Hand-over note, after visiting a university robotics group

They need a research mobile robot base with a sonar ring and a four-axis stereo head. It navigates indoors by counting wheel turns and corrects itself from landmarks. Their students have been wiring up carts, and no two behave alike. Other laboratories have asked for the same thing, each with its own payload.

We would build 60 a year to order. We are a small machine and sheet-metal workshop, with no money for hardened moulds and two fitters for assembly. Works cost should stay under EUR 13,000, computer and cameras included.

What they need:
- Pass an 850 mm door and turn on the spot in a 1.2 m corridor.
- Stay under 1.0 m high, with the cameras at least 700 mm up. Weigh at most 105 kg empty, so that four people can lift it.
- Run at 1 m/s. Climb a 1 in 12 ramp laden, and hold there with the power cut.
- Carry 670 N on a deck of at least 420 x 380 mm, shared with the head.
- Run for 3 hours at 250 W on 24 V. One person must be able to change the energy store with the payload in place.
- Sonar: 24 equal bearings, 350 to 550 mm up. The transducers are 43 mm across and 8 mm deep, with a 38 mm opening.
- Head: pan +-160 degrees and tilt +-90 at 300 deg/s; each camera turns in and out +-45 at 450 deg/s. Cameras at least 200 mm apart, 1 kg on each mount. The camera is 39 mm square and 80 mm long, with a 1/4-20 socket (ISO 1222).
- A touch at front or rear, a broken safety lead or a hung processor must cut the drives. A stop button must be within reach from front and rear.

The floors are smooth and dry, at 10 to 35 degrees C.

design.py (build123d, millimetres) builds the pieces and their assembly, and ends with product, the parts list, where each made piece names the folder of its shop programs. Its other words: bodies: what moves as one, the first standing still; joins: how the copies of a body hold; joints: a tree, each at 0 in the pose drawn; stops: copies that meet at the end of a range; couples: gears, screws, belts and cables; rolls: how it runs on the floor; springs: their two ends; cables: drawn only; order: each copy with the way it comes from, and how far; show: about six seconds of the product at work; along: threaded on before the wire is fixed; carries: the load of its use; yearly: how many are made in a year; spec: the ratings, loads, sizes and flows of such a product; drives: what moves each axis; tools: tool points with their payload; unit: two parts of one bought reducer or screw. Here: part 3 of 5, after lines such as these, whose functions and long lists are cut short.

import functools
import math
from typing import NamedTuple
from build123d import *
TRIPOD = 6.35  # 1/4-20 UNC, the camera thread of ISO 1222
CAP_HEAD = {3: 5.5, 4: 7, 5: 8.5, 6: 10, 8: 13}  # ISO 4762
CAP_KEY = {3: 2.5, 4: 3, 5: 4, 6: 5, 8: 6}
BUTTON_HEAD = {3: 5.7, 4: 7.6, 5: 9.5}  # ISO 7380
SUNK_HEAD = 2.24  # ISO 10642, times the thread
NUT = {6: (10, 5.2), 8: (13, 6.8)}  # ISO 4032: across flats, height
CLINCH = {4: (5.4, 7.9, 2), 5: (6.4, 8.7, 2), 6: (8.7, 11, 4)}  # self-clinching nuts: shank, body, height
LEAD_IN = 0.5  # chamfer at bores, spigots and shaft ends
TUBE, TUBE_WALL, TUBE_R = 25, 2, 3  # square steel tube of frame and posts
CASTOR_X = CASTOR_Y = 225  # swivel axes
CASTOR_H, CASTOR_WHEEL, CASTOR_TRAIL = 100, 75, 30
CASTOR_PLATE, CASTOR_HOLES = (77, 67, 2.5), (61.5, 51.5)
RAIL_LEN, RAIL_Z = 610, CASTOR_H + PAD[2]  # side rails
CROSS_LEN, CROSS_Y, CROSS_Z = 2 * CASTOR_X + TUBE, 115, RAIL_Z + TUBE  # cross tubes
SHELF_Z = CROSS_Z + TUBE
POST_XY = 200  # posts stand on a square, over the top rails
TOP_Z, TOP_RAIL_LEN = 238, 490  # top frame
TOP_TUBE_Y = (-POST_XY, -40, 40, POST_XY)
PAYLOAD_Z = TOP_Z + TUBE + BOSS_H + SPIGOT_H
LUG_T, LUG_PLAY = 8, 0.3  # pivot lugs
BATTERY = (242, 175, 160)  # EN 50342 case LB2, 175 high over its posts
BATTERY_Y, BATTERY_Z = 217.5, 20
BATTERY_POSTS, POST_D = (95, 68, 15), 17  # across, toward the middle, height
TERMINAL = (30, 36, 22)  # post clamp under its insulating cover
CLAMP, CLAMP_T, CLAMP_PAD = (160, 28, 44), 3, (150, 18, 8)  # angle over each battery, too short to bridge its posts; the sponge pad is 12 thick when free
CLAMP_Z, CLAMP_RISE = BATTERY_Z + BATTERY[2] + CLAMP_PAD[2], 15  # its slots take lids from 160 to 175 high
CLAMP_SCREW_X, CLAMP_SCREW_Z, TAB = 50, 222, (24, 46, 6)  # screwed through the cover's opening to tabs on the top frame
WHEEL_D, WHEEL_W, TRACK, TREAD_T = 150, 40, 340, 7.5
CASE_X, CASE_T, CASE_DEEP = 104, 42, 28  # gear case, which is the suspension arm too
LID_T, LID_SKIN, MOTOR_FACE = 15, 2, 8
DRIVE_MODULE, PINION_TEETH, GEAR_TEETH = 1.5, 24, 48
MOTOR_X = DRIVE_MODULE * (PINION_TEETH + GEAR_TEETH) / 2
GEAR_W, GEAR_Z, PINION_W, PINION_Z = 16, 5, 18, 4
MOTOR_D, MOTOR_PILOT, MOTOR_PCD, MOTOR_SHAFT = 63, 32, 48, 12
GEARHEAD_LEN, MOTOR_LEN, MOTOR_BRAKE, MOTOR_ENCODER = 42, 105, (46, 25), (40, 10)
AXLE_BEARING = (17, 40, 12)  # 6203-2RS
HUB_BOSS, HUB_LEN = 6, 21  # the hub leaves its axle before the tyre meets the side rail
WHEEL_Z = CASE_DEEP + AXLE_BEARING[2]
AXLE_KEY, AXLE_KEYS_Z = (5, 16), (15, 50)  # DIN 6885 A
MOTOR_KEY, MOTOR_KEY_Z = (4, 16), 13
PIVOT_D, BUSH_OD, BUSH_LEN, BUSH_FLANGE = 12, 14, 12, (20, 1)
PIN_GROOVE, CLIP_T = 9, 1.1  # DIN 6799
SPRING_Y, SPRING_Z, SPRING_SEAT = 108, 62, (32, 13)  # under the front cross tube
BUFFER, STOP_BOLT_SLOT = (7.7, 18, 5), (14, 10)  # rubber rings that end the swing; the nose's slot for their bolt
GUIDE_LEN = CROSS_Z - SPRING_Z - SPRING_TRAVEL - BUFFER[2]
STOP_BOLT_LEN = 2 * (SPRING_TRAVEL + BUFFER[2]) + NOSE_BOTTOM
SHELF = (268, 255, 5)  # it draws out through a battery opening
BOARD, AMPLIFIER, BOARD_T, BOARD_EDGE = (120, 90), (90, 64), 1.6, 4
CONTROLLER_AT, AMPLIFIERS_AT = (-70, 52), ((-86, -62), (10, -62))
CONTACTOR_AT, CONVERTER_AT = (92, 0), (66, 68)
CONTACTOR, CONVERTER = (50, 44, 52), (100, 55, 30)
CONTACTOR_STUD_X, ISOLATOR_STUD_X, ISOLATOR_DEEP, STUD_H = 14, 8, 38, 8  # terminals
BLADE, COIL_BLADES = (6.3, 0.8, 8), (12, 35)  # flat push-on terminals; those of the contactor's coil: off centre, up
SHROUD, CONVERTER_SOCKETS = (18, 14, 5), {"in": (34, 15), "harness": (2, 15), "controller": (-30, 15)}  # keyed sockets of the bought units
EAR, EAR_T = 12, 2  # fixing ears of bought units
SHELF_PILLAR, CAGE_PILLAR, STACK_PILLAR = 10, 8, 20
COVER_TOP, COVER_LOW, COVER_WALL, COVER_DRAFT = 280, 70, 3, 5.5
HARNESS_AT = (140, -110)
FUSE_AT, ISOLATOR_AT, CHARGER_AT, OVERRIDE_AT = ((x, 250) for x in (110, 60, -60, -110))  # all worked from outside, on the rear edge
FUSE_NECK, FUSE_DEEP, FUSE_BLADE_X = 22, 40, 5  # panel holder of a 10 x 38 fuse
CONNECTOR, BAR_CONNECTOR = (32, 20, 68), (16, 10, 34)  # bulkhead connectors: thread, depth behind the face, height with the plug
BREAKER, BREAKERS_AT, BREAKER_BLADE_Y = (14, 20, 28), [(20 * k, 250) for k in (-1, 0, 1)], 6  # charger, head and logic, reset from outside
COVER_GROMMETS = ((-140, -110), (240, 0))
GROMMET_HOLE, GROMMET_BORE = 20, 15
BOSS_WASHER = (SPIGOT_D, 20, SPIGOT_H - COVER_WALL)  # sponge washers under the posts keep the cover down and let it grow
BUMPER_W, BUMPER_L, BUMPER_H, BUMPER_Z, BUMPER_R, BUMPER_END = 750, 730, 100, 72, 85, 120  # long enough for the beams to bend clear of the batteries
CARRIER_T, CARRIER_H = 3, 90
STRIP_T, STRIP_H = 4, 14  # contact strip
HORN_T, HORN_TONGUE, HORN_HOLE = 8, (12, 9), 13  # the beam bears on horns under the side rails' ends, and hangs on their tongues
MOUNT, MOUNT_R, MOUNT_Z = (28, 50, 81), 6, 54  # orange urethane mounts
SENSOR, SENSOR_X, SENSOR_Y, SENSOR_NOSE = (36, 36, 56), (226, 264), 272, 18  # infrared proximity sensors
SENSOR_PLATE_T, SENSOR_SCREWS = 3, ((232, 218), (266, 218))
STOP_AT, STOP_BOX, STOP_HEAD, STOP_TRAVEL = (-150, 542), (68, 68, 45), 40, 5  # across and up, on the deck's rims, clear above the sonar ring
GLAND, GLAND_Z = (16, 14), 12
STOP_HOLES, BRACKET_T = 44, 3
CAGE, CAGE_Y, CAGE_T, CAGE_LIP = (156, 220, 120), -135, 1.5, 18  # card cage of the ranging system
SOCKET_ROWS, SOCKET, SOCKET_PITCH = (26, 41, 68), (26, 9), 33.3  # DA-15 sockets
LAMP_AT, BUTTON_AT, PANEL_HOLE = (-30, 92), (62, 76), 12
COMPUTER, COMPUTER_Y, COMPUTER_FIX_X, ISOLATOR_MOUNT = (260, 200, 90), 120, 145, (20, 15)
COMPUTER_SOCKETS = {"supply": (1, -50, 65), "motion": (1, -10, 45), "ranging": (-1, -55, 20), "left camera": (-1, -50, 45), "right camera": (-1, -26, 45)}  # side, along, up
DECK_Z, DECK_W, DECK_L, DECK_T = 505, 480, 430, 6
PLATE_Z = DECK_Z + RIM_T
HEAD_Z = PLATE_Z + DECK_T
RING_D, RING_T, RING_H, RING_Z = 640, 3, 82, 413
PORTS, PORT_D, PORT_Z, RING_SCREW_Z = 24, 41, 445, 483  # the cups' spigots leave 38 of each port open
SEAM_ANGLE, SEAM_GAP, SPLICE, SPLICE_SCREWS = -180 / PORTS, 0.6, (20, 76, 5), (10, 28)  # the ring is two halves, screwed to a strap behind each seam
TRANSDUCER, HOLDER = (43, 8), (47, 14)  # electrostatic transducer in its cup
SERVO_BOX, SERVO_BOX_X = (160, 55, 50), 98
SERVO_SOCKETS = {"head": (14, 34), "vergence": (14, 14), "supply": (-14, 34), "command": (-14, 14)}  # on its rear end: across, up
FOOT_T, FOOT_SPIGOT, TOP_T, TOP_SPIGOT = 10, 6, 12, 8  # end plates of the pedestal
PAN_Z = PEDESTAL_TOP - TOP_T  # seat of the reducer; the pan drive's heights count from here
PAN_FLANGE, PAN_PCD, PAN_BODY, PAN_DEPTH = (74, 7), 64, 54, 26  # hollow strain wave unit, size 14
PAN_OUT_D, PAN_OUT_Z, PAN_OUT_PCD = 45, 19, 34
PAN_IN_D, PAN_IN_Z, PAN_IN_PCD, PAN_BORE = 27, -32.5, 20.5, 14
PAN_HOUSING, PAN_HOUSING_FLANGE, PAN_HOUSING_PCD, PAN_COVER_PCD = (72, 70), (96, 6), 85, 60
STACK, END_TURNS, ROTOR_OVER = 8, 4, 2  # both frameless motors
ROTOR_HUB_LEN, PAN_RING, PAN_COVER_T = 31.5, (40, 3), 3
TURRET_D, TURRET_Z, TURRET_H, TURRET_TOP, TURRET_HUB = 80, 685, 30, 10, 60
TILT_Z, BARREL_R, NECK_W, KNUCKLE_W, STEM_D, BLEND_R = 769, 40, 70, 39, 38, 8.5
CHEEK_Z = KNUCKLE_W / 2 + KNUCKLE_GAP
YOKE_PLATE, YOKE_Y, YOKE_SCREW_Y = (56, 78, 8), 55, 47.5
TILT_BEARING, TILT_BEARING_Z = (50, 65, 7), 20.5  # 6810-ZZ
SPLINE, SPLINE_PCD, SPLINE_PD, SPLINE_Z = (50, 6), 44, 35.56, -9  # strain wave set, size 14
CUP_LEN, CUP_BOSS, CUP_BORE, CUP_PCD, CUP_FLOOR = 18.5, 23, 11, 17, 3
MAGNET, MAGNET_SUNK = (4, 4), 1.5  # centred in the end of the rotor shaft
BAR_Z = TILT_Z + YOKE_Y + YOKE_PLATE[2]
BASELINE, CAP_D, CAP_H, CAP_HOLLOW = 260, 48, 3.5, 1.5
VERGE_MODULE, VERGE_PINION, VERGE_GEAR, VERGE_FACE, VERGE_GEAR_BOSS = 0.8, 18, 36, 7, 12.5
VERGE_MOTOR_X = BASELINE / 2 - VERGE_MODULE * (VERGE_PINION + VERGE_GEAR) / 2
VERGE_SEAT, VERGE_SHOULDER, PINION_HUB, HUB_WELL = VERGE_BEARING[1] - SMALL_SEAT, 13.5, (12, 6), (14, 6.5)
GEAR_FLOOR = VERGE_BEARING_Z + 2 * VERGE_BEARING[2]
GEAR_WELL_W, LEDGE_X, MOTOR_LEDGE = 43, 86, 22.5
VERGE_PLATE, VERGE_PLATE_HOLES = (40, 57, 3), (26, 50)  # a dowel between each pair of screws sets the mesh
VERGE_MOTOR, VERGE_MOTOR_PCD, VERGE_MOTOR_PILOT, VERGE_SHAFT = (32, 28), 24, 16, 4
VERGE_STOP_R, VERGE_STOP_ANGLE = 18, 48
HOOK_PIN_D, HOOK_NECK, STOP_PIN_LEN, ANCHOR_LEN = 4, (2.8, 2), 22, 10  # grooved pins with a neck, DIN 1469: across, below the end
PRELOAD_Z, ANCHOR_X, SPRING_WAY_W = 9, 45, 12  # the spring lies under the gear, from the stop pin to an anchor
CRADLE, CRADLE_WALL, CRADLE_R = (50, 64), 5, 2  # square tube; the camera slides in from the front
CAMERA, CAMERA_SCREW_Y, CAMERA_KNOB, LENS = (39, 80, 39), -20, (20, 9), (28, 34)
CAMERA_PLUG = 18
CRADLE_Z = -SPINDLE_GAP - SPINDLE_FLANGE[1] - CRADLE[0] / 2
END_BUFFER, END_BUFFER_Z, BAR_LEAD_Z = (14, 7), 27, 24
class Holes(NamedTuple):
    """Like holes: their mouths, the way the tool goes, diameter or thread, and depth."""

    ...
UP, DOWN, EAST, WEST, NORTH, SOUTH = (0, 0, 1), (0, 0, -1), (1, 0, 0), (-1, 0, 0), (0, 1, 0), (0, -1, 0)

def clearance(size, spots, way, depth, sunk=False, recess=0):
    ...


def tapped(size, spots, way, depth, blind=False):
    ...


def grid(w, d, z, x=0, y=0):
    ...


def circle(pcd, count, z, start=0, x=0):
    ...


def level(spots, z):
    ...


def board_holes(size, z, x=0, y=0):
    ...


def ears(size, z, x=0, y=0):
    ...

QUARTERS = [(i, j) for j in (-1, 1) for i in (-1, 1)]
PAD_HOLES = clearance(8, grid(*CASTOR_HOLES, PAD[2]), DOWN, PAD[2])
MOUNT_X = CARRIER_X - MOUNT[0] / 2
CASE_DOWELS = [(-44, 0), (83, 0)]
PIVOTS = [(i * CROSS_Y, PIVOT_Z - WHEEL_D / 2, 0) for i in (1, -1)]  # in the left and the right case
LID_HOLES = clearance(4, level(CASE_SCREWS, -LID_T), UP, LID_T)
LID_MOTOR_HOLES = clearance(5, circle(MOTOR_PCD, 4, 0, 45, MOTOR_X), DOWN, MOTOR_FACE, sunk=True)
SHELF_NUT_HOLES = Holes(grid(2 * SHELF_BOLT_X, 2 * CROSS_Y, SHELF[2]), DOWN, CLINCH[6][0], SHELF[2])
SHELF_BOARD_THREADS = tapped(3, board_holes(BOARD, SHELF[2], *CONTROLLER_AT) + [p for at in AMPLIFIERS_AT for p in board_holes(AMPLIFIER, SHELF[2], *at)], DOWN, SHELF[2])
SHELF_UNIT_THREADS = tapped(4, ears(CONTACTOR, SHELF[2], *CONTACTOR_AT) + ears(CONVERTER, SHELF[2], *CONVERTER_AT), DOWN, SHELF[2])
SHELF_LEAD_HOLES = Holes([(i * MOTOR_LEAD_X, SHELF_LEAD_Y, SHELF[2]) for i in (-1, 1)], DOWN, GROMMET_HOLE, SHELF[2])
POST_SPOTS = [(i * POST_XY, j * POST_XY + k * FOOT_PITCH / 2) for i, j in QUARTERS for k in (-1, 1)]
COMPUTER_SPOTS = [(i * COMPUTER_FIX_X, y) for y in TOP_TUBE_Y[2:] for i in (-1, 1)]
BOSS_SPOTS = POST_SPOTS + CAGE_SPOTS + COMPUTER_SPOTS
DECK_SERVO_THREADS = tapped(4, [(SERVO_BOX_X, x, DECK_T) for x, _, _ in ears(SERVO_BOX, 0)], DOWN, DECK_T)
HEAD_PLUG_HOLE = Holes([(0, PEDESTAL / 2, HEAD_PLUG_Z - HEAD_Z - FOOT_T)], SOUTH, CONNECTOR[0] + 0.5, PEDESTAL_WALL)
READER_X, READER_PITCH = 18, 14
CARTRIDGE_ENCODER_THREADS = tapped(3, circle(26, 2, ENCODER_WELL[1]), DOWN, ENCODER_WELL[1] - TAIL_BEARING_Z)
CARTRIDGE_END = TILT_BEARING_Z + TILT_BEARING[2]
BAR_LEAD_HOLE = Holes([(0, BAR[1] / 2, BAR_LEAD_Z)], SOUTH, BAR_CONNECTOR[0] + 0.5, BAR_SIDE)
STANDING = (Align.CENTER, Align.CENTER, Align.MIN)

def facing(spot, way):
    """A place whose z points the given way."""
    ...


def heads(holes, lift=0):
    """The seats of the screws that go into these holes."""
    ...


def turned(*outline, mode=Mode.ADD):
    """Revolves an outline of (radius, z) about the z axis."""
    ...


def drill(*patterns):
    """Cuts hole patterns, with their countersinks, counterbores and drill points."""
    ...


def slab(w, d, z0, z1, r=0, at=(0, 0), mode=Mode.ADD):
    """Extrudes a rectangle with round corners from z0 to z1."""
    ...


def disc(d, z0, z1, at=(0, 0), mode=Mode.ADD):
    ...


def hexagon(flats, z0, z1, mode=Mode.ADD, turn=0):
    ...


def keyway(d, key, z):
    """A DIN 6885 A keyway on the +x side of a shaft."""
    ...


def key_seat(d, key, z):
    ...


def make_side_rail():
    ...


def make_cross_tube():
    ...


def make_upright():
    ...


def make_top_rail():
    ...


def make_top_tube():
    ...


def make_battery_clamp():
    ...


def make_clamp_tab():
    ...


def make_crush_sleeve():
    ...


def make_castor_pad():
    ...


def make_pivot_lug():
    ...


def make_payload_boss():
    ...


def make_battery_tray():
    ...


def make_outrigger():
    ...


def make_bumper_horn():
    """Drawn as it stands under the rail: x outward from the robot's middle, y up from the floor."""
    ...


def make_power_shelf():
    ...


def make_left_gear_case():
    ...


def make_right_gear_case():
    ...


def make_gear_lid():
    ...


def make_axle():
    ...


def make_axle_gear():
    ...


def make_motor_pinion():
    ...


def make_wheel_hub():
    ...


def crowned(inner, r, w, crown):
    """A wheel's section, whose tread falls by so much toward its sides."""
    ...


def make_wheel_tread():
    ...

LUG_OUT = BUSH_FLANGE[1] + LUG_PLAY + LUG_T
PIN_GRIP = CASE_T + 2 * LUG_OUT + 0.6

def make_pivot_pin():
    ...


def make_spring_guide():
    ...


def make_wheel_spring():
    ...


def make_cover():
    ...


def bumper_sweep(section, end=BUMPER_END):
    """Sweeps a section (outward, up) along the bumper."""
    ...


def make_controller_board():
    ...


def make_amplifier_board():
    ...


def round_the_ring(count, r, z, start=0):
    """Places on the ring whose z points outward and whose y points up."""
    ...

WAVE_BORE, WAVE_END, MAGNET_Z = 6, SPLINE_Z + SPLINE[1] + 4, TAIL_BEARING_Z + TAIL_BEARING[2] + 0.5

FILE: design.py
# ================================================================ standard parts
@functools.cache
def ring(bore, outside, high):
    with BuildPart() as part:
        disc(outside, 0, high)
        disc(bore, 0, high, mode=Mode.SUBTRACT)
    return part.part


def shank(size, length):
    return (0, -length), (0.39 * size, -length), (size / 2, 0.11 * size - length)


@functools.cache
def cap_screw(size, length):
    r = CAP_HEAD[size] / 2
    with BuildPart() as screw:
        turned(*shank(size, length), (size / 2, 0), (r, 0), (r, 0.9 * size), (r - 0.1 * size, size), (0, size))
        hexagon(CAP_KEY[size], 0.45 * size, size, Mode.SUBTRACT)
    return screw.part


@functools.cache
def button_screw(size, length):
    r, high = BUTTON_HEAD[size] / 2, 0.55 * size
    with BuildPart() as screw:
        turned(*shank(size, length), (size / 2, 0), (r, 0), (r, 0.15 * high), (0.78 * r, 0.65 * high), (0.45 * r, high), (0, high))
        hexagon(0.6 * size, 0.4 * high, high, Mode.SUBTRACT)
    return screw.part


@functools.cache
def sunk_screw(size, length):
    r = SUNK_HEAD * size / 2
    with BuildPart() as screw:
        turned(*shank(size, length), (size / 2, size / 2 - r), (r, 0), (0, 0))
        hexagon(0.6 * size, -0.4 * size, 0, Mode.SUBTRACT)
    return screw.part


@functools.cache
def nut(size, flats, high, flange=0):
    with BuildPart() as part:
        hexagon(flats, 0, high)
        if flange:
            disc(flange, 0, 1)
        disc(size, 0, high, mode=Mode.SUBTRACT)
    return part.part


@functools.cache
def clinch_nut(size):
    neck, body, high = CLINCH[size]
    with BuildPart() as part:
        turned((size / 2, -0.9), (neck / 2, -0.9), (neck / 2, 0), (body / 2, 0), (body / 2, high), (size / 2, high))
    return part.part


@functools.cache
def dowel(d, length):
    c = 0.1 * d
    with BuildPart() as pin:
        turned((0, 0), (d / 2 - c, 0), (d / 2, c), (d / 2, length - c), (d / 2 - c, length), (0, length))
    return pin.part


@functools.cache
def parallel_key(wide, long):
    with BuildPart() as key:
        with BuildSketch():
            SlotOverall(long, wide)
        extrude(amount=wide)
    return key.part


@functools.cache
def inner_ring(bore, outside, wide):
    return ring(bore, bore + 0.32 * (outside - bore), wide)


@functools.cache
def outer_ring(bore, outside, wide):
    shield, race = bore / 2 + 0.16 * (outside - bore) + 0.1, outside / 2 - 0.16 * (outside - bore)
    with BuildPart() as part:
        turned((shield, 0.3), (race, 0.3), (race, 0), (outside / 2, 0), (outside / 2, wide), (race, wide), (race, wide - 0.3), (shield, wide - 0.3))
    return part.part


@functools.cache
def pillar(high, stud):
    with BuildPart() as part:
        hexagon(5.5, 0, high, turn=30)
        disc(3, -stud, 0)
        disc(3, high - 6, high, mode=Mode.SUBTRACT)
    return part.part


@functools.cache
def grommet(panel):
    lip, neck, bore = GROMMET_HOLE / 2 + 2.5, GROMMET_HOLE / 2, GROMMET_BORE
    with BuildPart() as part:
        turned((bore / 2, 2), (lip - 1, 2), (lip, 1), (lip, 0), (neck, 0), (neck, -panel), (neck + 0.8, -panel), (neck - 0.8, -panel - 2.5), (bore / 2, -panel - 2.5))
    return part.part


def make_set_screw():
    with BuildPart() as screw:
        turned(*shank(3, 4), (1.5, 0), (0, 0))
        hexagon(1.5, -1.5, 0, Mode.SUBTRACT)
    return screw.part


@functools.cache
def hook_pin(length):
    """Its origin is the middle of the neck."""
    r, neck, top = HOOK_PIN_D / 2, HOOK_NECK[0] / 2, HOOK_NECK[1]
    with BuildPart() as pin:
        turned((0, top - length), (r - 0.4, top - length), (r, top - length + 0.4), (r, -0.8), (neck, -0.4), (neck, 0.4), (r, 0.8), (r, top - 0.4), (r - 0.4, top), (0, top))
    return pin.part


CAMERA_SCREW_LEN = 10  # 5 stand out of the cradle's floor, as ISO 1222 asks


def make_camera_screw():
    d, high = CAMERA_KNOB
    with BuildPart() as screw:
        turned(*shank(TRIPOD, CAMERA_SCREW_LEN), (TRIPOD / 2, 0), (7, 0), (7, 3), (d / 2, 3), (d / 2, high - 1), (d / 2 - 1, high), (0, high))
        with Locations((0, 0, 3)):
            with PolarLocations(d / 2 + 0.4, 16):  # flutes
                Cylinder(1, high, align=STANDING, mode=Mode.SUBTRACT)
    return screw.part


def make_pivot_bush():
    with BuildPart() as bush:
        turned((PIVOT_D / 2 + 0.02, BUSH_FLANGE[1]), (BUSH_FLANGE[0] / 2, BUSH_FLANGE[1]), (BUSH_FLANGE[0] / 2, 0), (BUSH_OD / 2, 0), (BUSH_OD / 2, 1.8 - BUSH_LEN),
               (BUSH_OD / 2 - 0.4, 1 - BUSH_LEN), (PIVOT_D / 2 + 0.02, 1 - BUSH_LEN))
    return bush.part


def make_pivot_clip():
    with BuildPart() as clip:
        add(ring(PIN_GROOVE, 18.5, CLIP_T))
        slab(10, 7.6, 0, CLIP_T, at=(5, 0), mode=Mode.SUBTRACT)
    return clip.part


def make_stop_bolt():
    with BuildPart() as bolt:
        turned(*shank(6, 11), (3, -2.5), (2.3, -2.5), (2.3, 0), (4, 0), (4, STOP_BOLT_LEN), (6.5, STOP_BOLT_LEN), (6.5, STOP_BOLT_LEN + 5.5), (0, STOP_BOLT_LEN + 5.5))
        hexagon(4, STOP_BOLT_LEN + 2.2, STOP_BOLT_LEN + 5.5, Mode.SUBTRACT)
    return bolt.part


# ================================================================ bought units
CASTOR_CROWN, CASTOR_AXLE = -CASTOR_PLATE[2] - 9, (-CASTOR_TRAIL, 0, CASTOR_WHEEL / 2 - CASTOR_H)


def make_castor_plate():
    with BuildPart() as plate:
        slab(CASTOR_PLATE[0], CASTOR_PLATE[1], -CASTOR_PLATE[2], 0, 6)
        turned((0, -2.5), (18, -2.5), (23, -6.5), (5, -6.5), (5, -14.2), (7.4, -14.2), (4.8, -16.6), (0, -16.6))  # upper race and king pin
        drill(Holes(grid(*CASTOR_HOLES, 0), DOWN, 8.2, CASTOR_PLATE[2]))
    return plate.part


def make_castor_fork():
    with BuildPart() as fork:
        with BuildSketch(Plane.YZ):
            with Locations((0, CASTOR_CROWN - CASTOR_H)):
                RectangleRounded(37, 2 * CASTOR_H, 6)
                RectangleRounded(32, 2 * CASTOR_H - 5, 3.5, mode=Mode.SUBTRACT)
        extrude(amount=CASTOR_WHEEL, both=True)
        with BuildSketch(Plane.XZ):
            Polygon((25, CASTOR_CROWN), (-25, CASTOR_CROWN), (-25, -20), (-42, -64), (-36, -74), (-24, -74), (25, -20), align=None)
        extrude(amount=CASTOR_WHEEL, both=True, mode=Mode.INTERSECT)
        turned((0, CASTOR_CROWN), (25, CASTOR_CROWN), (23, CASTOR_CROWN + 4.5), (0, CASTOR_CROWN + 4.5))  # lower race
        disc(10.2, -20, 0, mode=Mode.SUBTRACT)
        with Locations(facing(CASTOR_AXLE, NORTH)):
            Cylinder(4, 50)
        with BuildSketch(Plane(facing((-CASTOR_TRAIL, 18.5, CASTOR_AXLE[2]), NORTH)), Plane(facing((-CASTOR_TRAIL, -18.5, CASTOR_AXLE[2]), SOUTH))):
            RegularPolygon(6.4, 6, major_radius=False)
        extrude(amount=5.2)
    return fork.part


def make_castor_wheel():
    with BuildPart() as wheel:
        revolve(facing(CASTOR_AXLE, NORTH) * crowned(0, CASTOR_WHEEL / 2, 25, 4), Axis(CASTOR_AXLE, NORTH))  # a crowned tyre swivels with little scrub
        with Locations(*(facing(Vector(CASTOR_AXLE) + (0, j * 12.5, 0), NORTH) for j in (-1, 1))):
            Cylinder(28.5, 1.5, mode=Mode.SUBTRACT)  # the rim lies in from the tread
            Cylinder(24.75, 15, mode=Mode.SUBTRACT)
        with Locations(facing(CASTOR_AXLE, NORTH)):
            Cylinder(9.2, 31.6)
            Cylinder(4.1, 32, mode=Mode.SUBTRACT)
    return wheel.part


def make_battery():
    w, d, h = BATTERY
    with BuildPart() as battery:
        slab(w, d, 0, 10, 5)  # foot, with the hold-down ledges
        fillet(battery.edges().group_by(Axis.Z)[0], 3)
        slab(w - 3, d - 3, 10, h - 18, 5)
        slab(w, d, h - 18, h, 6)  # lid
        fillet(battery.edges().group_by(Axis.Z)[-1], 2)
        for i in (-1, 1):
            disc(POST_D, h, h + BATTERY_POSTS[2], (i * BATTERY_POSTS[0], BATTERY_POSTS[1]))
            slab(44, 24, h - 5, h, 3, (i * 36, 6 - d / 2), Mode.SUBTRACT)  # grips
            disc(16, h - 4, h, (i * 38, -42), Mode.SUBTRACT)  # vents
    return battery.part


def make_battery_terminal():
    with BuildPart() as terminal:
        slab(TERMINAL[0], TERMINAL[1], 0, TERMINAL[2], 8)
        fillet(terminal.edges().group_by(Axis.Z)[-1], 3)
        disc(POST_D, 0, BATTERY_POSTS[2] + 1, mode=Mode.SUBTRACT)
    return terminal.part


def make_clamp_pad():
    with BuildPart() as pad:
        slab(CLAMP_PAD[0], CLAMP_PAD[1], -CLAMP_PAD[2] - 0.3, 0)  # drawn as fitted, 0.3 into the lid; it is squeezed by a third
    return pad.part


MOTOR_THREADS = tapped(5, circle(MOTOR_PCD, 4, 0, 45), DOWN, 10)
SHAFT_END = MOTOR_FACE + PINION_Z + PINION_W - 0.5


def make_drive_motor():
    r, can, brake, encoder = MOTOR_D / 2, GEARHEAD_LEN + MOTOR_LEN, MOTOR_BRAKE[0] / 2, MOTOR_ENCODER[0] / 2
    cap, tail = can + MOTOR_BRAKE[1], can + MOTOR_BRAKE[1] + MOTOR_ENCODER[1]
    with BuildPart() as motor:
        turned((7.6, 3), (MOTOR_PILOT / 2 - 0.5, 3), (MOTOR_PILOT / 2 - 0.02, 2.5), (MOTOR_PILOT / 2 - 0.02, 0), (r - 1, 0), (r - 1, -GEARHEAD_LEN), (r, -GEARHEAD_LEN - 1), (r, 2 - can), (r - 2, -can),
               (brake, -can), (brake, -cap), (encoder, -cap), (encoder, 1 - tail), (encoder - 1, -tail), (0, -tail), (0, -20), (7.6, -20))
        drill(MOTOR_THREADS)
    return motor.part


def make_drive_motor_shaft():
    with BuildPart() as shaft:
        turned((0, -19.9), (7.5, -19.9), (7.5, MOTOR_FACE + PINION_Z), (MOTOR_SHAFT / 2, MOTOR_FACE + PINION_Z), (MOTOR_SHAFT / 2, SHAFT_END - LEAD_IN), (MOTOR_SHAFT / 2 - LEAD_IN, SHAFT_END), (0, SHAFT_END))
        keyway(MOTOR_SHAFT, MOTOR_KEY, MOTOR_FACE + MOTOR_KEY_Z)
        disc(4, SHAFT_END - 11, SHAFT_END, mode=Mode.SUBTRACT)
    return shaft.part


def eared_box(size):
    """A bought unit's case, with a fixing ear at each end."""
    slab(size[0], size[1], 0, size[2], 3)
    slab(size[0] + 2 * EAR, 16, 0, EAR_T, 3)
    drill(clearance(4, ears(size, EAR_T), DOWN, EAR_T))

def blade(spot, way):
    """A flat push-on terminal."""
    with Locations(facing(spot, way)):
        Box(*BLADE, align=STANDING)


def socket(spot, way):
    """The shroud of a keyed socket in an upright face."""
    w, h, deep = SHROUD
    with BuildSketch(Plane(spot, Vector(UP).cross(Vector(way)), way)) as mouth:
        RectangleRounded(w, h, 2)
        RectangleRounded(w - 3, h - 3, 1, mode=Mode.SUBTRACT)
        with Locations((0, h / 2 - 1.5)):
            Rectangle(2, 2)
    extrude(mouth.sketch, amount=deep, dir=way)


def make_contactor():
    with BuildPart() as unit:
        eared_box(CONTACTOR)
        for i in (-1, 1):
            disc(6, CONTACTOR[2], CONTACTOR[2] + STUD_H, (i * CONTACTOR_STUD_X, 0))
            blade((i * COIL_BLADES[0], -CONTACTOR[1] / 2, COIL_BLADES[1]), SOUTH)
    return unit.part


def make_fuse_holder():
    neck = FUSE_NECK / 2
    with BuildPart() as holder:
        turned((0, -FUSE_DEEP), (neck - 1, -FUSE_DEEP), (neck - 1, -14), (neck, -14), (neck, 0), (15, 0), (15, 3), (12, 3), (12, 19), (11, 20), (0, 20))
        with Locations((0, 0, 6)):
            with PolarLocations(12.6, 10):  # grip of the screw cap
                Cylinder(1.5, 14, align=STANDING, mode=Mode.SUBTRACT)
        for i in (-1, 1):
            blade((i * FUSE_BLADE_X, 0, -FUSE_DEEP), DOWN)
    return holder.part


def finned_box(size, fins):
    eared_box(size)
    with Locations((0, 0, size[2])):
        with GridLocations(0, size[1] / (fins + 1), 1, fins):
            Box(size[0] - 16, 3, 8, mode=Mode.SUBTRACT)


def make_converter():
    with BuildPart() as unit:
        finned_box(CONVERTER, 6)
        for x, z in CONVERTER_SOCKETS.values():
            socket((x, CONVERTER[1] / 2, z), NORTH)
    return unit.part


def make_head_amplifier():
    with BuildPart() as unit:
        finned_box(SERVO_BOX, 6)
        for y, z in SERVO_SOCKETS.values():
            socket((SERVO_BOX[0] / 2, y, z), EAST)
    return unit.part


def make_computer():
    w, d, h = COMPUTER
    with BuildPart() as unit:
        slab(w, d, 0, h, 4)
        slab(2 * COMPUTER_FIX_X + 24, d - 12, 0, EAR_T, 5)
        drill(clearance(6, [(x, y - COMPUTER_Y, EAR_T) for x, y in COMPUTER_SPOTS], DOWN, EAR_T))
        with BuildSketch(Plane.XZ.offset(-d / 2)):  # vents and drive bays
            with Locations((70, h / 2)):
                with GridLocations(9, 0, 9, 1):
                    Rectangle(4, h - 30)
            with Locations((-55, 28), (-55, 62)):
                Rectangle(102, 26)
        extrude(amount=3, mode=Mode.SUBTRACT)
        for i, y, z in COMPUTER_SOCKETS.values():
            socket((i * w / 2, y, z), (i, 0, 0))
    return unit.part


def make_computer_mount():
    with BuildPart() as mount:
        disc(ISOLATOR_MOUNT[0], 0, ISOLATOR_MOUNT[1])
        disc(6, -10, ISOLATOR_MOUNT[1] + 10)
    return mount.part


def make_contact_strip():
    with BuildSketch() as section:
        with Locations((CARRIER_T + STRIP_T / 2, 0)):
            Rectangle(STRIP_T, STRIP_H)
    with BuildPart() as strip:
        bumper_sweep(section.sketch, BUMPER_END + 10)
    return strip.part


SENSOR_WINDOW, SENSOR_WINDOW_Z = (26, 16), 42


def make_infrared_sensor():
    with BuildPart() as sensor:
        slab(SENSOR[0], SENSOR[1], 0, SENSOR[2], 3)
        fillet(sensor.edges().group_by(Axis.Z)[-1], 2)
        disc(SENSOR_NOSE, -12, 0)
        with Locations((0, -SENSOR[1] / 2, SENSOR_WINDOW_Z)):
            Box(SENSOR_WINDOW[0], 4, SENSOR_WINDOW[1], mode=Mode.SUBTRACT)
    return sensor.part


def make_infrared_lenses():
    with BuildPart() as lenses:
        with Locations((0, 1.5 - SENSOR[1] / 2, SENSOR_WINDOW_Z)):
            Box(SENSOR_WINDOW[0], 1, SENSOR_WINDOW[1])
        with Locations(*(facing((i * 6.5, 1 - SENSOR[1] / 2, SENSOR_WINDOW_Z), SOUTH) for i in (-1, 1))):
            Cone(5.5, 4, 1.5, align=STANDING)
    return lenses.part


STOP_THREADS = tapped(4, grid(STOP_HOLES, STOP_HOLES, 0), UP, 8)


def make_stop_box():
    w, d, h = STOP_BOX
    with BuildPart() as box:
        slab(w, d, 0, h, 6)
        fillet(box.edges().group_by(Axis.Z)[-1], 3)
        with BuildSketch(Plane.XY.offset(h / 2)):  # joint of the lid
            RectangleRounded(w, d, 6)
            RectangleRounded(w - 2, d - 2, 5, mode=Mode.SUBTRACT)
        extrude(amount=1.5, mode=Mode.SUBTRACT)
        disc(29, h, h + 8)
        disc(18.2, h - 1 - STOP_TRAVEL, h + 8, mode=Mode.SUBTRACT)
        with Locations(facing((w / 2, 0, GLAND_Z), EAST)):  # cable gland
            Cylinder(GLAND[0] / 2, GLAND[1], align=STANDING)
        drill(STOP_THREADS, Holes(grid(w - 14, d - 14, h), DOWN, 6, 3))
    return box.part


def make_stop_button():
    top = STOP_BOX[2] + 29
    with BuildPart() as button:
        disc(STOP_HEAD, top - 15, top)
        fillet(button.edges().group_by(Axis.Z)[-1], 8)
        disc(18, STOP_BOX[2] - 1, top - 15)
    return button.part


def make_isolator():
    with BuildPart() as switch:
        turned((0, -28), (16, -28), (16, 0), (22, 0), (22, 4), (14, 10), (0, 10))
        slab(40, 9, 10, 26, 4)
        for i in (-1, 1):
            disc(6, -ISOLATOR_DEEP, -28, (i * ISOLATOR_STUD_X, 0))
    return switch.part


def make_circuit_breaker():
    with BuildPart() as breaker:
        slab(BREAKER[0], BREAKER[1], -BREAKER[2], 0, 1)
        turned((0, 0), (PANEL_HOLE / 2, 0), (PANEL_HOLE / 2, 9), (3, 9), (3, 13), (0, 13))
        for j in (-1, 1):
            blade((0, j * BREAKER_BLADE_Y, -BREAKER[2]), DOWN)
    return breaker.part


def make_charging_socket():
    with BuildPart() as socket:
        turned((0, -18), (10, -18), (10, 0), (13, 0), (13, 3), (10, 3), (10, 11), (8, 11), (8, 2), (0, 2))
    return socket.part


@functools.cache
def connector(neck, deep, high):
    """A bulkhead socket with its plug; all sizes of the series are alike in shape."""
    r, u = neck / 2, neck / 32
    shell = [(22, 0), (22, 4), (18, 4), (18, 10), (22, 10), (22, 30), (18, 32), (18, 46), (12, 58)]
    with BuildPart() as plug:
        turned((0, -deep), (r, -deep), (r, 0), *((u * x, u * z) for x, z in shell), (12 * u, high), (0, high))
        with Locations((0, 0, 20 * u)):
            with PolarLocations(23 * u, 12):  # grip of the coupling nut
                Cylinder(2.5 * u, 16 * u, mode=Mode.SUBTRACT)
    return plug.part


def make_sonar_socket():
    with BuildPart() as socket:
        slab(39, 12.5, -3, 0, 1.5)
        slab(SOCKET[0], SOCKET[1], -10, 5, 2.5)
        drill(tapped(3, [(i * SOCKET_PITCH / 2, 0, 0) for i in (-1, 1)], DOWN, 3))
        with Locations((0, 0, 5)):
            with GridLocations(4.6, 3.4, 5, 2):
                Box(1.6, 1.6, 6, mode=Mode.SUBTRACT)
    return socket.part


def make_panel_head():
    with BuildPart() as part:
        turned((0, -16), (PANEL_HOLE / 2, -16), (PANEL_HOLE / 2, 0), (8.5, 0), (8.5, 2), (6, 2), (6, 5), (4, 7), (0, 7))
    return part.part


def make_transducer():
    r, t = TRANSDUCER[0] / 2, TRANSDUCER[1]
    with BuildPart() as part:
        turned((0, -t), (r - 3, -t), (r - 3, -4), (r, -4), (r, 0), (17, 0), (16, 1), (12, 1), (12, 0.6), (11, 0.6), (11, 1), (6, 1), (6, 0.6), (5, 0.6), (5, 1), (0, 1))
    return part.part


def make_pan_reducer():
    with BuildPart() as case:
        turned((9.45, -PAN_DEPTH), (PAN_BODY / 2 - 0.8, -PAN_DEPTH), (PAN_BODY / 2, 0.8 - PAN_DEPTH), (PAN_BODY / 2, 0), (PAN_FLANGE[0] / 2, 0), (PAN_FLANGE[0] / 2, PAN_FLANGE[1]), (PAN_BODY / 2, PAN_FLANGE[1]),
               (PAN_BODY / 2, PAN_OUT_Z - 1), (PAN_OUT_D / 2 + 0.45, PAN_OUT_Z - 1), (PAN_OUT_D / 2 + 0.45, 2), (9.45, 2))
        drill(Holes(circle(PAN_PCD, 8, PAN_FLANGE[1]), DOWN, 3.5, PAN_FLANGE[1]))
    return case.part


PAN_OUTPUT_THREADS, PAN_INPUT_THREADS = tapped(3, circle(PAN_OUT_PCD, 8, PAN_OUT_Z), DOWN, 4.5), tapped(3, circle(PAN_IN_PCD, 6, PAN_IN_Z), UP, 4.5)


def make_pan_reducer_output():
    with BuildPart() as output:
        turned((9.45, 2.3), (PAN_OUT_D / 2, 2.3), (PAN_OUT_D / 2, PAN_OUT_Z - 0.3), (PAN_OUT_D / 2 - 0.3, PAN_OUT_Z), (9.45, PAN_OUT_Z))
        drill(PAN_OUTPUT_THREADS)
    return output.part


def make_pan_reducer_input():
    with BuildPart() as shaft:
        turned((PAN_BORE / 2, PAN_IN_Z), (PAN_IN_D / 2 - 0.3, PAN_IN_Z), (PAN_IN_D / 2, PAN_IN_Z + 0.3), (PAN_IN_D / 2, -PAN_DEPTH - 0.4), (9, -PAN_DEPTH - 0.4), (9, PAN_OUT_Z + 1), (PAN_BORE / 2, PAN_OUT_Z + 1))
        drill(PAN_INPUT_THREADS)
    return shaft.part


def stator(motor):
    outside, bore, _, slots = motor
    with BuildPart() as stack:
        add(ring(bore, outside, STACK))
        with Locations((0, 0, STACK / 2)):
            with PolarLocations(bore / 2, slots):
                Box(2.4, 1.2, STACK, mode=Mode.SUBTRACT)
    return stack.part


def windings(motor):
    outside, bore, _, slots = motor
    inner, outer, high = bore / 2 + 1.3, outside / 2 - 1.6, END_TURNS - 0.4
    with BuildPart() as coils:
        for z, way in ((0, -1), (STACK, 1)):
            turned((inner, z), (outer, z), (outer, z + way * (high - 1)), (outer - 1, z + way * high), (inner + 1, z + way * high), (inner, z + way * (high - 1)))
    return coils.part


def rotor(motor):
    _, bore, shaft, slots = motor
    with BuildPart() as magnets:
        disc(bore - 1, -ROTOR_OVER, STACK + ROTOR_OVER)
        disc(shaft, -ROTOR_OVER, STACK + ROTOR_OVER, mode=Mode.SUBTRACT)
        with Locations((0, 0, STACK / 2)):
            with PolarLocations(bore / 2 - 0.5, slots + 2):
                Box(3, 0.5, STACK + 2 * ROTOR_OVER, mode=Mode.SUBTRACT)
    return magnets.part


READER_H, READER_THREADS = 6.5, tapped(3, [(0, i * READER_PITCH / 2, 0) for i in (-1, 1)], UP, 5)


def make_pan_reader():
    with BuildPart() as reader:
        slab(7, 20, 0, READER_H, 1)
        drill(READER_THREADS)
    return reader.part


def make_circular_spline():
    with BuildPart() as spline:
        add(ring(SPLINE_PD + 0.08, SPLINE[0], SPLINE[1]))
        chamfer(spline.edges().filter_by(GeomType.CIRCLE).group_by(SortBy.RADIUS)[-1], LEAD_IN)
        drill(Holes(circle(SPLINE_PCD, 6, SPLINE[1]), DOWN, 3.5, SPLINE[1]))
    return spline.part


def make_flexspline():
    r, low, boss = SPLINE_PD / 2 - 0.12, -CUP_LEN, CUP_BOSS / 2
    with BuildPart() as cup:
        turned((CUP_BORE / 2, low), (boss, low), (boss, low + 0.2), (r - 1.7, low + 0.2), (r - 0.2, low + 1.7), (r - 0.2, -0.4), (r, 0), (r, SPLINE[1]), (r - 0.6, SPLINE[1]),
               (r - 0.6, low + 1.9), (r - 1.9, low + 0.6), (boss, low + 0.6), (boss, low + CUP_FLOOR), (CUP_BORE / 2, low + CUP_FLOOR))
        drill(Holes(circle(CUP_PCD, 6, low), UP, 3.5, CUP_FLOOR))
    return cup.part


WAVE_SET_THREADS = [tapped(3, [(7.3 * x, 7.3 * y, SPLINE[1] + 2)], (-x, -y, 0), 4.8) for x, y in ((1, 0), (0, 1))]


def make_wave_generator():
    top, r = SPLINE[1] - 0.3, SPLINE_PD / 2 - 0.9
    with BuildPart() as plug:
        turned((WAVE_BORE / 2, 0), (r, 0), (r, top), (r - 1.3, top), (r - 1.3, top - 2), (r - 3.3, top - 2), (r - 3.3, top), (7.3, top), (7.3, WAVE_END - SPLINE_Z), (WAVE_BORE / 2, WAVE_END - SPLINE_Z))
        drill(*WAVE_SET_THREADS)
    return plug.part


TILT_ENCODER_H = 5


def make_tilt_encoder():
    with BuildPart() as module:
        disc(33, TILT_ENCODER_H - 1.6, TILT_ENCODER_H)
        slab(5, 5, 2.5, TILT_ENCODER_H)
        for x, y, _ in CARTRIDGE_ENCODER_THREADS.spots:
            disc(6, 0, TILT_ENCODER_H, (x, y))
        drill(clearance(3, level(CARTRIDGE_ENCODER_THREADS.spots, TILT_ENCODER_H), DOWN, TILT_ENCODER_H))
    return module.part


def make_encoder_magnet():
    with BuildPart() as magnet:
        disc(MAGNET[0], 0, MAGNET[1])
    return magnet.part


VERGE_MOTOR_THREADS = tapped(3, circle(VERGE_MOTOR_PCD, 2, 0, 90), UP, 6)
VERGE_MOTOR_Z = MOTOR_LEDGE + VERGE_PLATE[2]


def make_vergence_motor():
    r, high = VERGE_MOTOR[0] / 2, VERGE_MOTOR[1]
    with BuildPart() as motor:
        turned((2.05, -2), (VERGE_MOTOR_PILOT / 2, -2), (VERGE_MOTOR_PILOT / 2, 0), (r, 0), (r, 12), (r - 0.5, 12), (r - 0.5, high - 1), (r - 1.5, high), (0, high), (0, 6), (2.05, 6))
        drill(VERGE_MOTOR_THREADS)
    return motor.part


def make_vergence_motor_shaft():
    with BuildPart() as shaft:
        low = GEAR_FLOOR + 0.6 - PINION_HUB[1] - VERGE_MOTOR_Z
        turned((0, low), (VERGE_SHAFT / 2 - 0.4, low), (VERGE_SHAFT / 2, low + 0.4), (VERGE_SHAFT / 2, 5.9), (0, 5.9))
        slab(1, VERGE_SHAFT, low, low + 12, at=(VERGE_SHAFT / 2, 0), mode=Mode.SUBTRACT)  # flat
    return shaft.part


C_MOUNT = (25.4, 25.4 / 32, 4)  # 1 inch, 32 threads an inch, and the thread's length
CAMERA_THREAD = tapped(TRIPOD, [(0, CAMERA_SCREW_Y, -CAMERA[2] / 2)], UP, 7)


def make_camera():
    w, d, h = CAMERA
    with BuildPart() as camera:
        Box(w, d, h)
        fillet(camera.edges().filter_by(Axis.Y), 2)
        with Locations(facing((0, -d / 2, 0), NORTH)):
            Cylinder(C_MOUNT[0] / 2, C_MOUNT[2] + 3, align=STANDING, mode=Mode.SUBTRACT)
        with Locations(facing((0, d / 2, -6), NORTH)):  # 12-pin plug
            Cylinder(7, CAMERA_PLUG, align=STANDING)
        drill(CAMERA_THREAD)
    return camera.part


def make_lens():
    r, long = LENS[0] / 2, LENS[1]
    with BuildPart() as lens:
        turned((0, -C_MOUNT[2]), (C_MOUNT[0] / 2, -C_MOUNT[2]), (C_MOUNT[0] / 2, 0), (r, 0), (r, 8), (r - 1, 8), (r - 1, 11), (r, 11), (r, 22), (r - 1, 22), (r - 1, 25), (r, 25), (r, long),
               (r - 2, long), (7, long - 2.8), (7, long - 3.2), (8, long - 3.5), (8, long - 6), (0, long - 6))
    return lens.part


def make_lens_glass():
    with BuildPart() as glass:
        turned((0, LENS[1] - 6), (8, LENS[1] - 6), (8, LENS[1] - 3.5), (4, LENS[1] - 2.3), (0, LENS[1] - 2))
    return glass.part


def make_end_buffer():
    with BuildPart() as buffer:
        turned((0, -6), (2, -6), (2, 0), (END_BUFFER[0] / 2, 0), (END_BUFFER[0] / 2 - 1, END_BUFFER[1] - 1), (END_BUFFER[0] / 2 - 2, END_BUFFER[1]), (0, END_BUFFER[1]))
    return buffer.part


# ================================================================ places
HALF_TURNS = [Rot(0, 0, 0), Rot(0, 0, 180)]
ALONG_Y, UPRIGHT, FLIPPED = Rot(0, 0, 90), Rot(0, 90, 0), Rot(180, 0, 0)
DRIVES = [turn * Plane((CASE_X, 0, WHEEL_D / 2), NORTH, EAST).location for turn in HALF_TURNS]  # left (+x), right
MOTORS = [drive * Pos(MOTOR_X, 0, -MOTOR_FACE) for drive in DRIVES]
PINIONS = [drive * Pos(MOTOR_X, 0, 0) * Rot(0, 0, 180 / PINION_TEETH) for drive in DRIVES]
SPRINGS = [Pos(i * (CASE_X + CASE_T / 2), -SPRING_Y, 0) for i in (1, -1)]
HINGES = [drive * Pos(pivot) for drive, pivot in zip(DRIVES, PIVOTS)]
CASTORS = [Pos(i * CASTOR_X, j * CASTOR_Y, CASTOR_H) * Rot(0, 0, -90) for i, j in QUARTERS]
TRAYS = [turn * Pos(0, -BATTERY_Y, BATTERY_Z) for turn in HALF_TURNS]
BATTERY_TERMINALS = [tray * Pos(i * BATTERY_POSTS[0], BATTERY_POSTS[1], BATTERY[2]) for tray in TRAYS for i in (-1, 1)]  # plus, minus
TABS = [turn * Plane((i * CLAMP_SCREW_X, -POST_XY - TUBE / 2, CLAMP_SCREW_Z), EAST, SOUTH).location for turn in HALF_TURNS for i in (-1, 1)]
CLAMPS = [turn * Pos(0, -POST_XY - TUBE / 2 - TAB[2], CLAMP_Z) for turn in HALF_TURNS]
HORNS = [Plane((i * CASTOR_X - j * HORN_T / 2, 0, 0), (0, j, 0), (j, 0, 0)).location for i, j in QUARTERS]
CORNERS = [Pos(0, j * CASTOR_Y, 0) * HALF_TURNS[i < 0] for i, j in QUARTERS]  # x points outward
OUTRIGGERS = [corner * Pos(CASTOR_X, 0, RAIL_Z) for corner in CORNERS]
MOUNTS = [corner * Pos(MOUNT_X, 0, MOUNT_Z) for corner in CORNERS]
BUMPERS = [turn * Pos(0, 0, BUMPER_Z) for turn in HALF_TURNS]
ON_SHELF = Pos(0, 0, SHELF_Z)
SHELF_TOP = SHELF_Z + SHELF[2]
SENSOR_PLATES = [Pos(i * SENSOR_X[0], j * SENSOR_Y, COVER_TOP + SENSOR_PLATE_T * (i != j)) * Rot(180 * (j < 0), 180 * (i < 0), 0) for i, j in QUARTERS]
SENSORS = [Pos(i * x, j * SENSOR_Y, COVER_TOP + SENSOR_PLATE_T) * Rot(0, 0, turn) for i, j in QUARTERS for x, turn in zip(SENSOR_X, (90 + 90 * j, 90 * i))]
STOP_BOXES = [turn * Plane((STOP_AT[0], -DECK_L / 2, STOP_AT[1]), DOWN, SOUTH).location for turn in HALF_TURNS]  # the gland points down
IN_CAGE = Pos(0, CAGE_Y, PAYLOAD_Z)
CARD_Z = [CAGE_PILLAR + k * (BOARD_T + STACK_PILLAR) for k in range(4)]
POSTS = [Pos(i * POST_XY, j * POST_XY, PAYLOAD_Z) for i, j in QUARTERS]
HANGERS = [Pos(i * POST_XY, j * POST_XY, DECK_Z) * Rot(0, 0, math.degrees(math.atan2(j, i))) for i, j in QUARTERS]
SONARS = round_the_ring(PORTS, RING_D / 2 - RING_T, PORT_Z)
RIMS = [turn * Pos(0, -DECK_L / 2, DECK_Z) for turn in HALF_TURNS]
SIDE_RIMS = [turn * Pos(DECK_W / 2, 0, HEAD_Z) * ALONG_Y for turn in HALF_TURNS]
RING_SCREWS = round_the_ring(4, RING_D / 2, RING_SCREW_Z, 45)
STRAP_R = math.sqrt((RING_D / 2 - RING_T) ** 2 - (SPLICE[0] / 2) ** 2)  # its edges bear on the ring
STRAPS = round_the_ring(2, STRAP_R - SPLICE[2], RING_Z + RING_H / 2, SEAM_ANGLE)
ON_PLATE, ON_DECK, PAN = Pos(0, 0, PLATE_Z), Pos(0, 0, HEAD_Z), Pos(0, 0, PAN_Z)
PAN_COVER = PAN * Pos(0, 0, -PAN_HOUSING[1] - PAN_COVER_T)
ON_OUTPUT, TURRET = PAN * Pos(0, 0, PAN_OUT_Z), Pos(0, 0, TURRET_Z)
TILT = Plane((0, 0, TILT_Z), NORTH, EAST).location
CHEEKS = [TILT * Rot(0, 180, 0) * Pos(0, 0, CHEEK_Z), TILT * Pos(0, 0, CHEEK_Z)]  # driven, idle
TILT_BEARINGS = [TILT * Pos(0, 0, z) for z in (-CARTRIDGE_END, TILT_BEARING_Z)]
BRIDGE, IN_BAR = Pos(0, 0, TILT_Z + YOKE_Y), Pos(0, 0, BAR_Z)
EYES = [Pos(i * BASELINE / 2, 0, BAR_Z) for i in (1, -1)]  # left, right
EYE_MOTORS = [turn * Pos(VERGE_MOTOR_X, 0, BAR_Z) for turn in HALF_TURNS]
EYE_PINIONS = [motor * Pos(0, 0, GEAR_FLOOR + 0.6) * Rot(0, 0, 180 / VERGE_PINION) for motor in EYE_MOTORS]
CRADLES = [eye * Pos(0, 0, CRADLE_Z) for eye in EYES]
CAMERAS = [cradle * Pos(0, 0, CRADLE_WALL + (CAMERA[2] - CRADLE[0]) / 2) for cradle in CRADLES]
PRELOADS = [IN_BAR * facing((i * (ANCHOR_X + HOOK_PIN_D / 2), VERGE_STOP_R, PRELOAD_Z), (i, 0, 0)) for i in (1, -1)]
HEAD_PLUG, BAR_PLUG = ON_DECK * Pos(0, 0, FOOT_T) * heads(HEAD_PLUG_HOLE)[0], IN_BAR * heads(BAR_LEAD_HOLE)[0]
LENSES = [camera * facing((0, -CAMERA[1] / 2, 0), SOUTH) for camera in CAMERAS]


def at_z(z):
    return Pos(0, 0, z)


def each(part, places):
    return [place * part for place in places]


def within(places, inner):
    return [place * spot for place in places for spot in inner]


def seats(*patterns, lift=0):
    return [seat for holes in patterns for seat in heads(holes, lift)]


if __name__ == "__main__":
    assembly = Compound(children=[
        *each(make_side_rail(), [Pos(i * CASTOR_X, 0, RAIL_Z + TUBE / 2) * ALONG_Y for i in (-1, 1)]),  # Side rail
        *each(make_cross_tube(), [Pos(0, j * CROSS_Y, CROSS_Z + TUBE / 2) for j in (-1, 1)]),  # Cross tube
        *each(make_crush_sleeve(), [Pos(p) for p in level(SHELF_NUT_HOLES.spots, CROSS_Z)]),  # Crush sleeve
        *each(make_upright(), [Pos(i * POST_XY, j * CROSS_Y, (SHELF_Z + TOP_Z) / 2) * UPRIGHT for i, j in QUARTERS]),  # Upright
        *each(make_top_rail(), [Pos(i * POST_XY, 0, TOP_Z + TUBE / 2) * ALONG_Y for i in (-1, 1)]),  # Top rail
        *each(make_top_tube(), [Pos(0, y, TOP_Z + TUBE / 2) for y in TOP_TUBE_Y]),  # Top tube
        *each(make_payload_boss(), [Pos(x, y, TOP_Z + TUBE) for x, y in BOSS_SPOTS]),  # Payload boss
        *each(make_castor_pad(), CASTORS),  # Castor pad
        *each(make_pivot_lug(), within(HINGES, [at_z(-LUG_OUT), at_z(CASE_T + LUG_OUT - LUG_T)])),  # Pivot lug
        *each(make_spring_guide(), within(SPRINGS, [at_z(CROSS_Z)])),  # Spring guide
        *each(make_battery_tray(), TRAYS),  # Battery tray
        *each(make_outrigger(), OUTRIGGERS),  # Outrigger
        *each(make_bumper_horn(), HORNS),  # Bumper horn
        *each(make_clamp_tab(), TABS),  # Clamp tab
        *each(make_castor_plate(), CASTORS),  # Castor plate
        *each(make_castor_fork(), CASTORS),  # Castor fork
        *each(make_castor_wheel(), CASTORS),  # Castor wheel
        *each(cap_screw(8, 16), within(CASTORS, seats(PAD_HOLES))),  # Castor bolt
        *each(nut(8, *NUT[8]), within(CASTORS, [Pos(p) * FLIPPED for p in grid(*CASTOR_HOLES, -CASTOR_PLATE[2])])),  # Castor nut
        *each(make_battery(), TRAYS),  # Battery
        *each(make_battery_terminal(), BATTERY_TERMINALS),  # Battery terminal
        *each(make_battery_clamp(), CLAMPS),  # Battery clamp
        *each(make_clamp_pad(), within(CLAMPS, [Pos(0, CLAMP_PAD[1] / 2 + 2 - CLAMP[1], 0)])),  # Clamp pad
        *each(ring(6.4, 12, 1.6), within(TABS, [at_z(TAB[2] + CLAMP_T)])),  # Clamp washer
        *each(cap_screw(6, 12), within(TABS, [at_z(TAB[2] + CLAMP_T + 1.6)])),  # Battery clamp screw

        DRIVES[0] * make_left_gear_case(),  # Left gear case-1
        DRIVES[1] * make_right_gear_case(),  # Right gear case-1
        *each(make_gear_lid(), DRIVES),  # Gear lid
        *each(dowel(4, 12), within(DRIVES, [Pos(x, y, -6) for x, y in CASE_DOWELS])),  # Gear case dowel
        *each(cap_screw(4, 25), within(DRIVES, seats(LID_HOLES))),  # Gear lid screw
        *each(make_drive_motor(), MOTORS),  # Drive motor
        *each(sunk_screw(5, 16), within(DRIVES, seats(LID_MOTOR_HOLES))),  # Drive motor screw
        *each(make_drive_motor_shaft(), within(PINIONS, [at_z(-MOTOR_FACE)])),  # Drive motor shaft
        *each(parallel_key(*MOTOR_KEY), within(PINIONS, [key_seat(MOTOR_SHAFT, MOTOR_KEY, MOTOR_KEY_Z).location])),  # Pinion key
        *each(make_motor_pinion(), within(PINIONS, [at_z(PINION_Z)])),  # Motor pinion
        *each(ring(4.3, 16, 1), within(PINIONS, [at_z(PINION_Z + PINION_W)])),  # Pinion washer
        *each(cap_screw(4, 10), within(PINIONS, [at_z(PINION_Z + PINION_W + 1)])),  # Pinion screw
        *each(make_axle(), DRIVES),  # Axle
        *each(outer_ring(*AXLE_BEARING), within(DRIVES, [at_z(-AXLE_BEARING[2]), at_z(CASE_DEEP)])),  # Axle bearing outer ring
        *each(inner_ring(*AXLE_BEARING), within(DRIVES, [at_z(-AXLE_BEARING[2]), at_z(CASE_DEEP)])),  # Axle bearing inner ring
        *each(parallel_key(*AXLE_KEY), within(DRIVES, [key_seat(AXLE_BEARING[0], AXLE_KEY, z).location for z in AXLE_KEYS_Z])),  # Axle key
        *each(make_axle_gear(), within(DRIVES, [at_z(GEAR_Z)])),  # Axle gear
        *each(make_wheel_hub(), within(DRIVES, [at_z(WHEEL_Z)])),  # Wheel hub
        *each(make_wheel_tread(), within(DRIVES, [at_z(TRACK / 2 - CASE_X)])),  # Wheel tread
        *each(ring(8.4, 24, 2), within(DRIVES, [at_z(WHEEL_Z + HUB_LEN)])),  # Wheel washer
        *each(cap_screw(8, 16), within(DRIVES, [at_z(WHEEL_Z + HUB_LEN + 2)])),  # Wheel screw
        *each(make_pivot_bush(), within(HINGES, [FLIPPED, at_z(CASE_T)])),  # Pivot bush
        *each(make_pivot_pin(), within(HINGES, [at_z(CASE_T + LUG_OUT)])),  # Pivot pin
        *each(make_pivot_clip(), within(HINGES, [at_z(CASE_T + LUG_OUT - PIN_GRIP - CLIP_T) * ALONG_Y])),  # Pivot clip
        *each(make_wheel_spring(), within(SPRINGS, [at_z(SPRING_Z)])),  # Wheel spring
        *each(make_stop_bolt(), within(SPRINGS, [at_z(CROSS_Z - GUIDE_LEN) * FLIPPED])),  # Suspension stop bolt
        *each(ring(*BUFFER), within(SPRINGS, [at_z(CROSS_Z - GUIDE_LEN - z) for z in (BUFFER[2], STOP_BOLT_LEN)])),  # Suspension buffer

        ON_SHELF * make_power_shelf(),  # Power shelf-1
        *each(grommet(SHELF[2]), within([ON_SHELF], seats(SHELF_LEAD_HOLES))),  # Shelf grommet
        *each(cap_screw(6, 35), [Pos(p) * FLIPPED for p in level(SHELF_NUT_HOLES.spots, CROSS_Z)]),  # Shelf bolt
        *each(clinch_nut(6), within([ON_SHELF], seats(SHELF_NUT_HOLES))),  # Shelf nut
        *each(pillar(SHELF_PILLAR, 6), within([ON_SHELF], seats(SHELF_BOARD_THREADS))),  # Shelf pillar
        *each(make_controller_board(), [Pos(*CONTROLLER_AT, SHELF_TOP + SHELF_PILLAR), IN_CAGE * at_z(CARD_Z[3])]),  # Controller board
        *each(make_amplifier_board(), [Pos(*at, SHELF_TOP + SHELF_PILLAR) for at in AMPLIFIERS_AT]),  # Amplifier board
        *each(cap_screw(3, 6), within([ON_SHELF], seats(SHELF_BOARD_THREADS, lift=SHELF_PILLAR + BOARD_T)) + [IN_CAGE * Pos(p) for p in board_holes(BOARD, CARD_Z[3] + BOARD_T)]),  # Board screw
        Pos(*CONTACTOR_AT, SHELF_TOP) * make_contactor(),  # Contactor-1
        Pos(*CONVERTER_AT, SHELF_TOP) * make_converter(),  # Converter-1
        *each(cap_screw(4, 6), within([ON_SHELF], seats(SHELF_UNIT_THREADS, lift=EAR_T)) + within([ON_PLATE], seats(DECK_SERVO_THREADS, lift=EAR_T))),  # Unit screw

        Pos(0, 0, 0) * make_cover(),  # Cover-1
        *each(grommet(COVER_WALL), [Pos(*at, COVER_TOP) for at in COVER_GROMMETS]),  # Cover grommet
        *each(ring(*BOSS_WASHER), [Pos(*at, COVER_TOP) for at in POST_SPOTS]),  # Cover washer
        Pos(*FUSE_AT, COVER_TOP) * make_fuse_holder(),  # Main fuse-1
        Pos(*FUSE_AT, COVER_TOP - COVER_WALL) * FLIPPED * nut(FUSE_NECK, 27, 4),  # Fuse holder nut-1
        Pos(*ISOLATOR_AT, COVER_TOP) * make_isolator(),  # Battery isolator switch-1
        Pos(*HARNESS_AT, COVER_TOP) * connector(*CONNECTOR),  # Harness connector-1
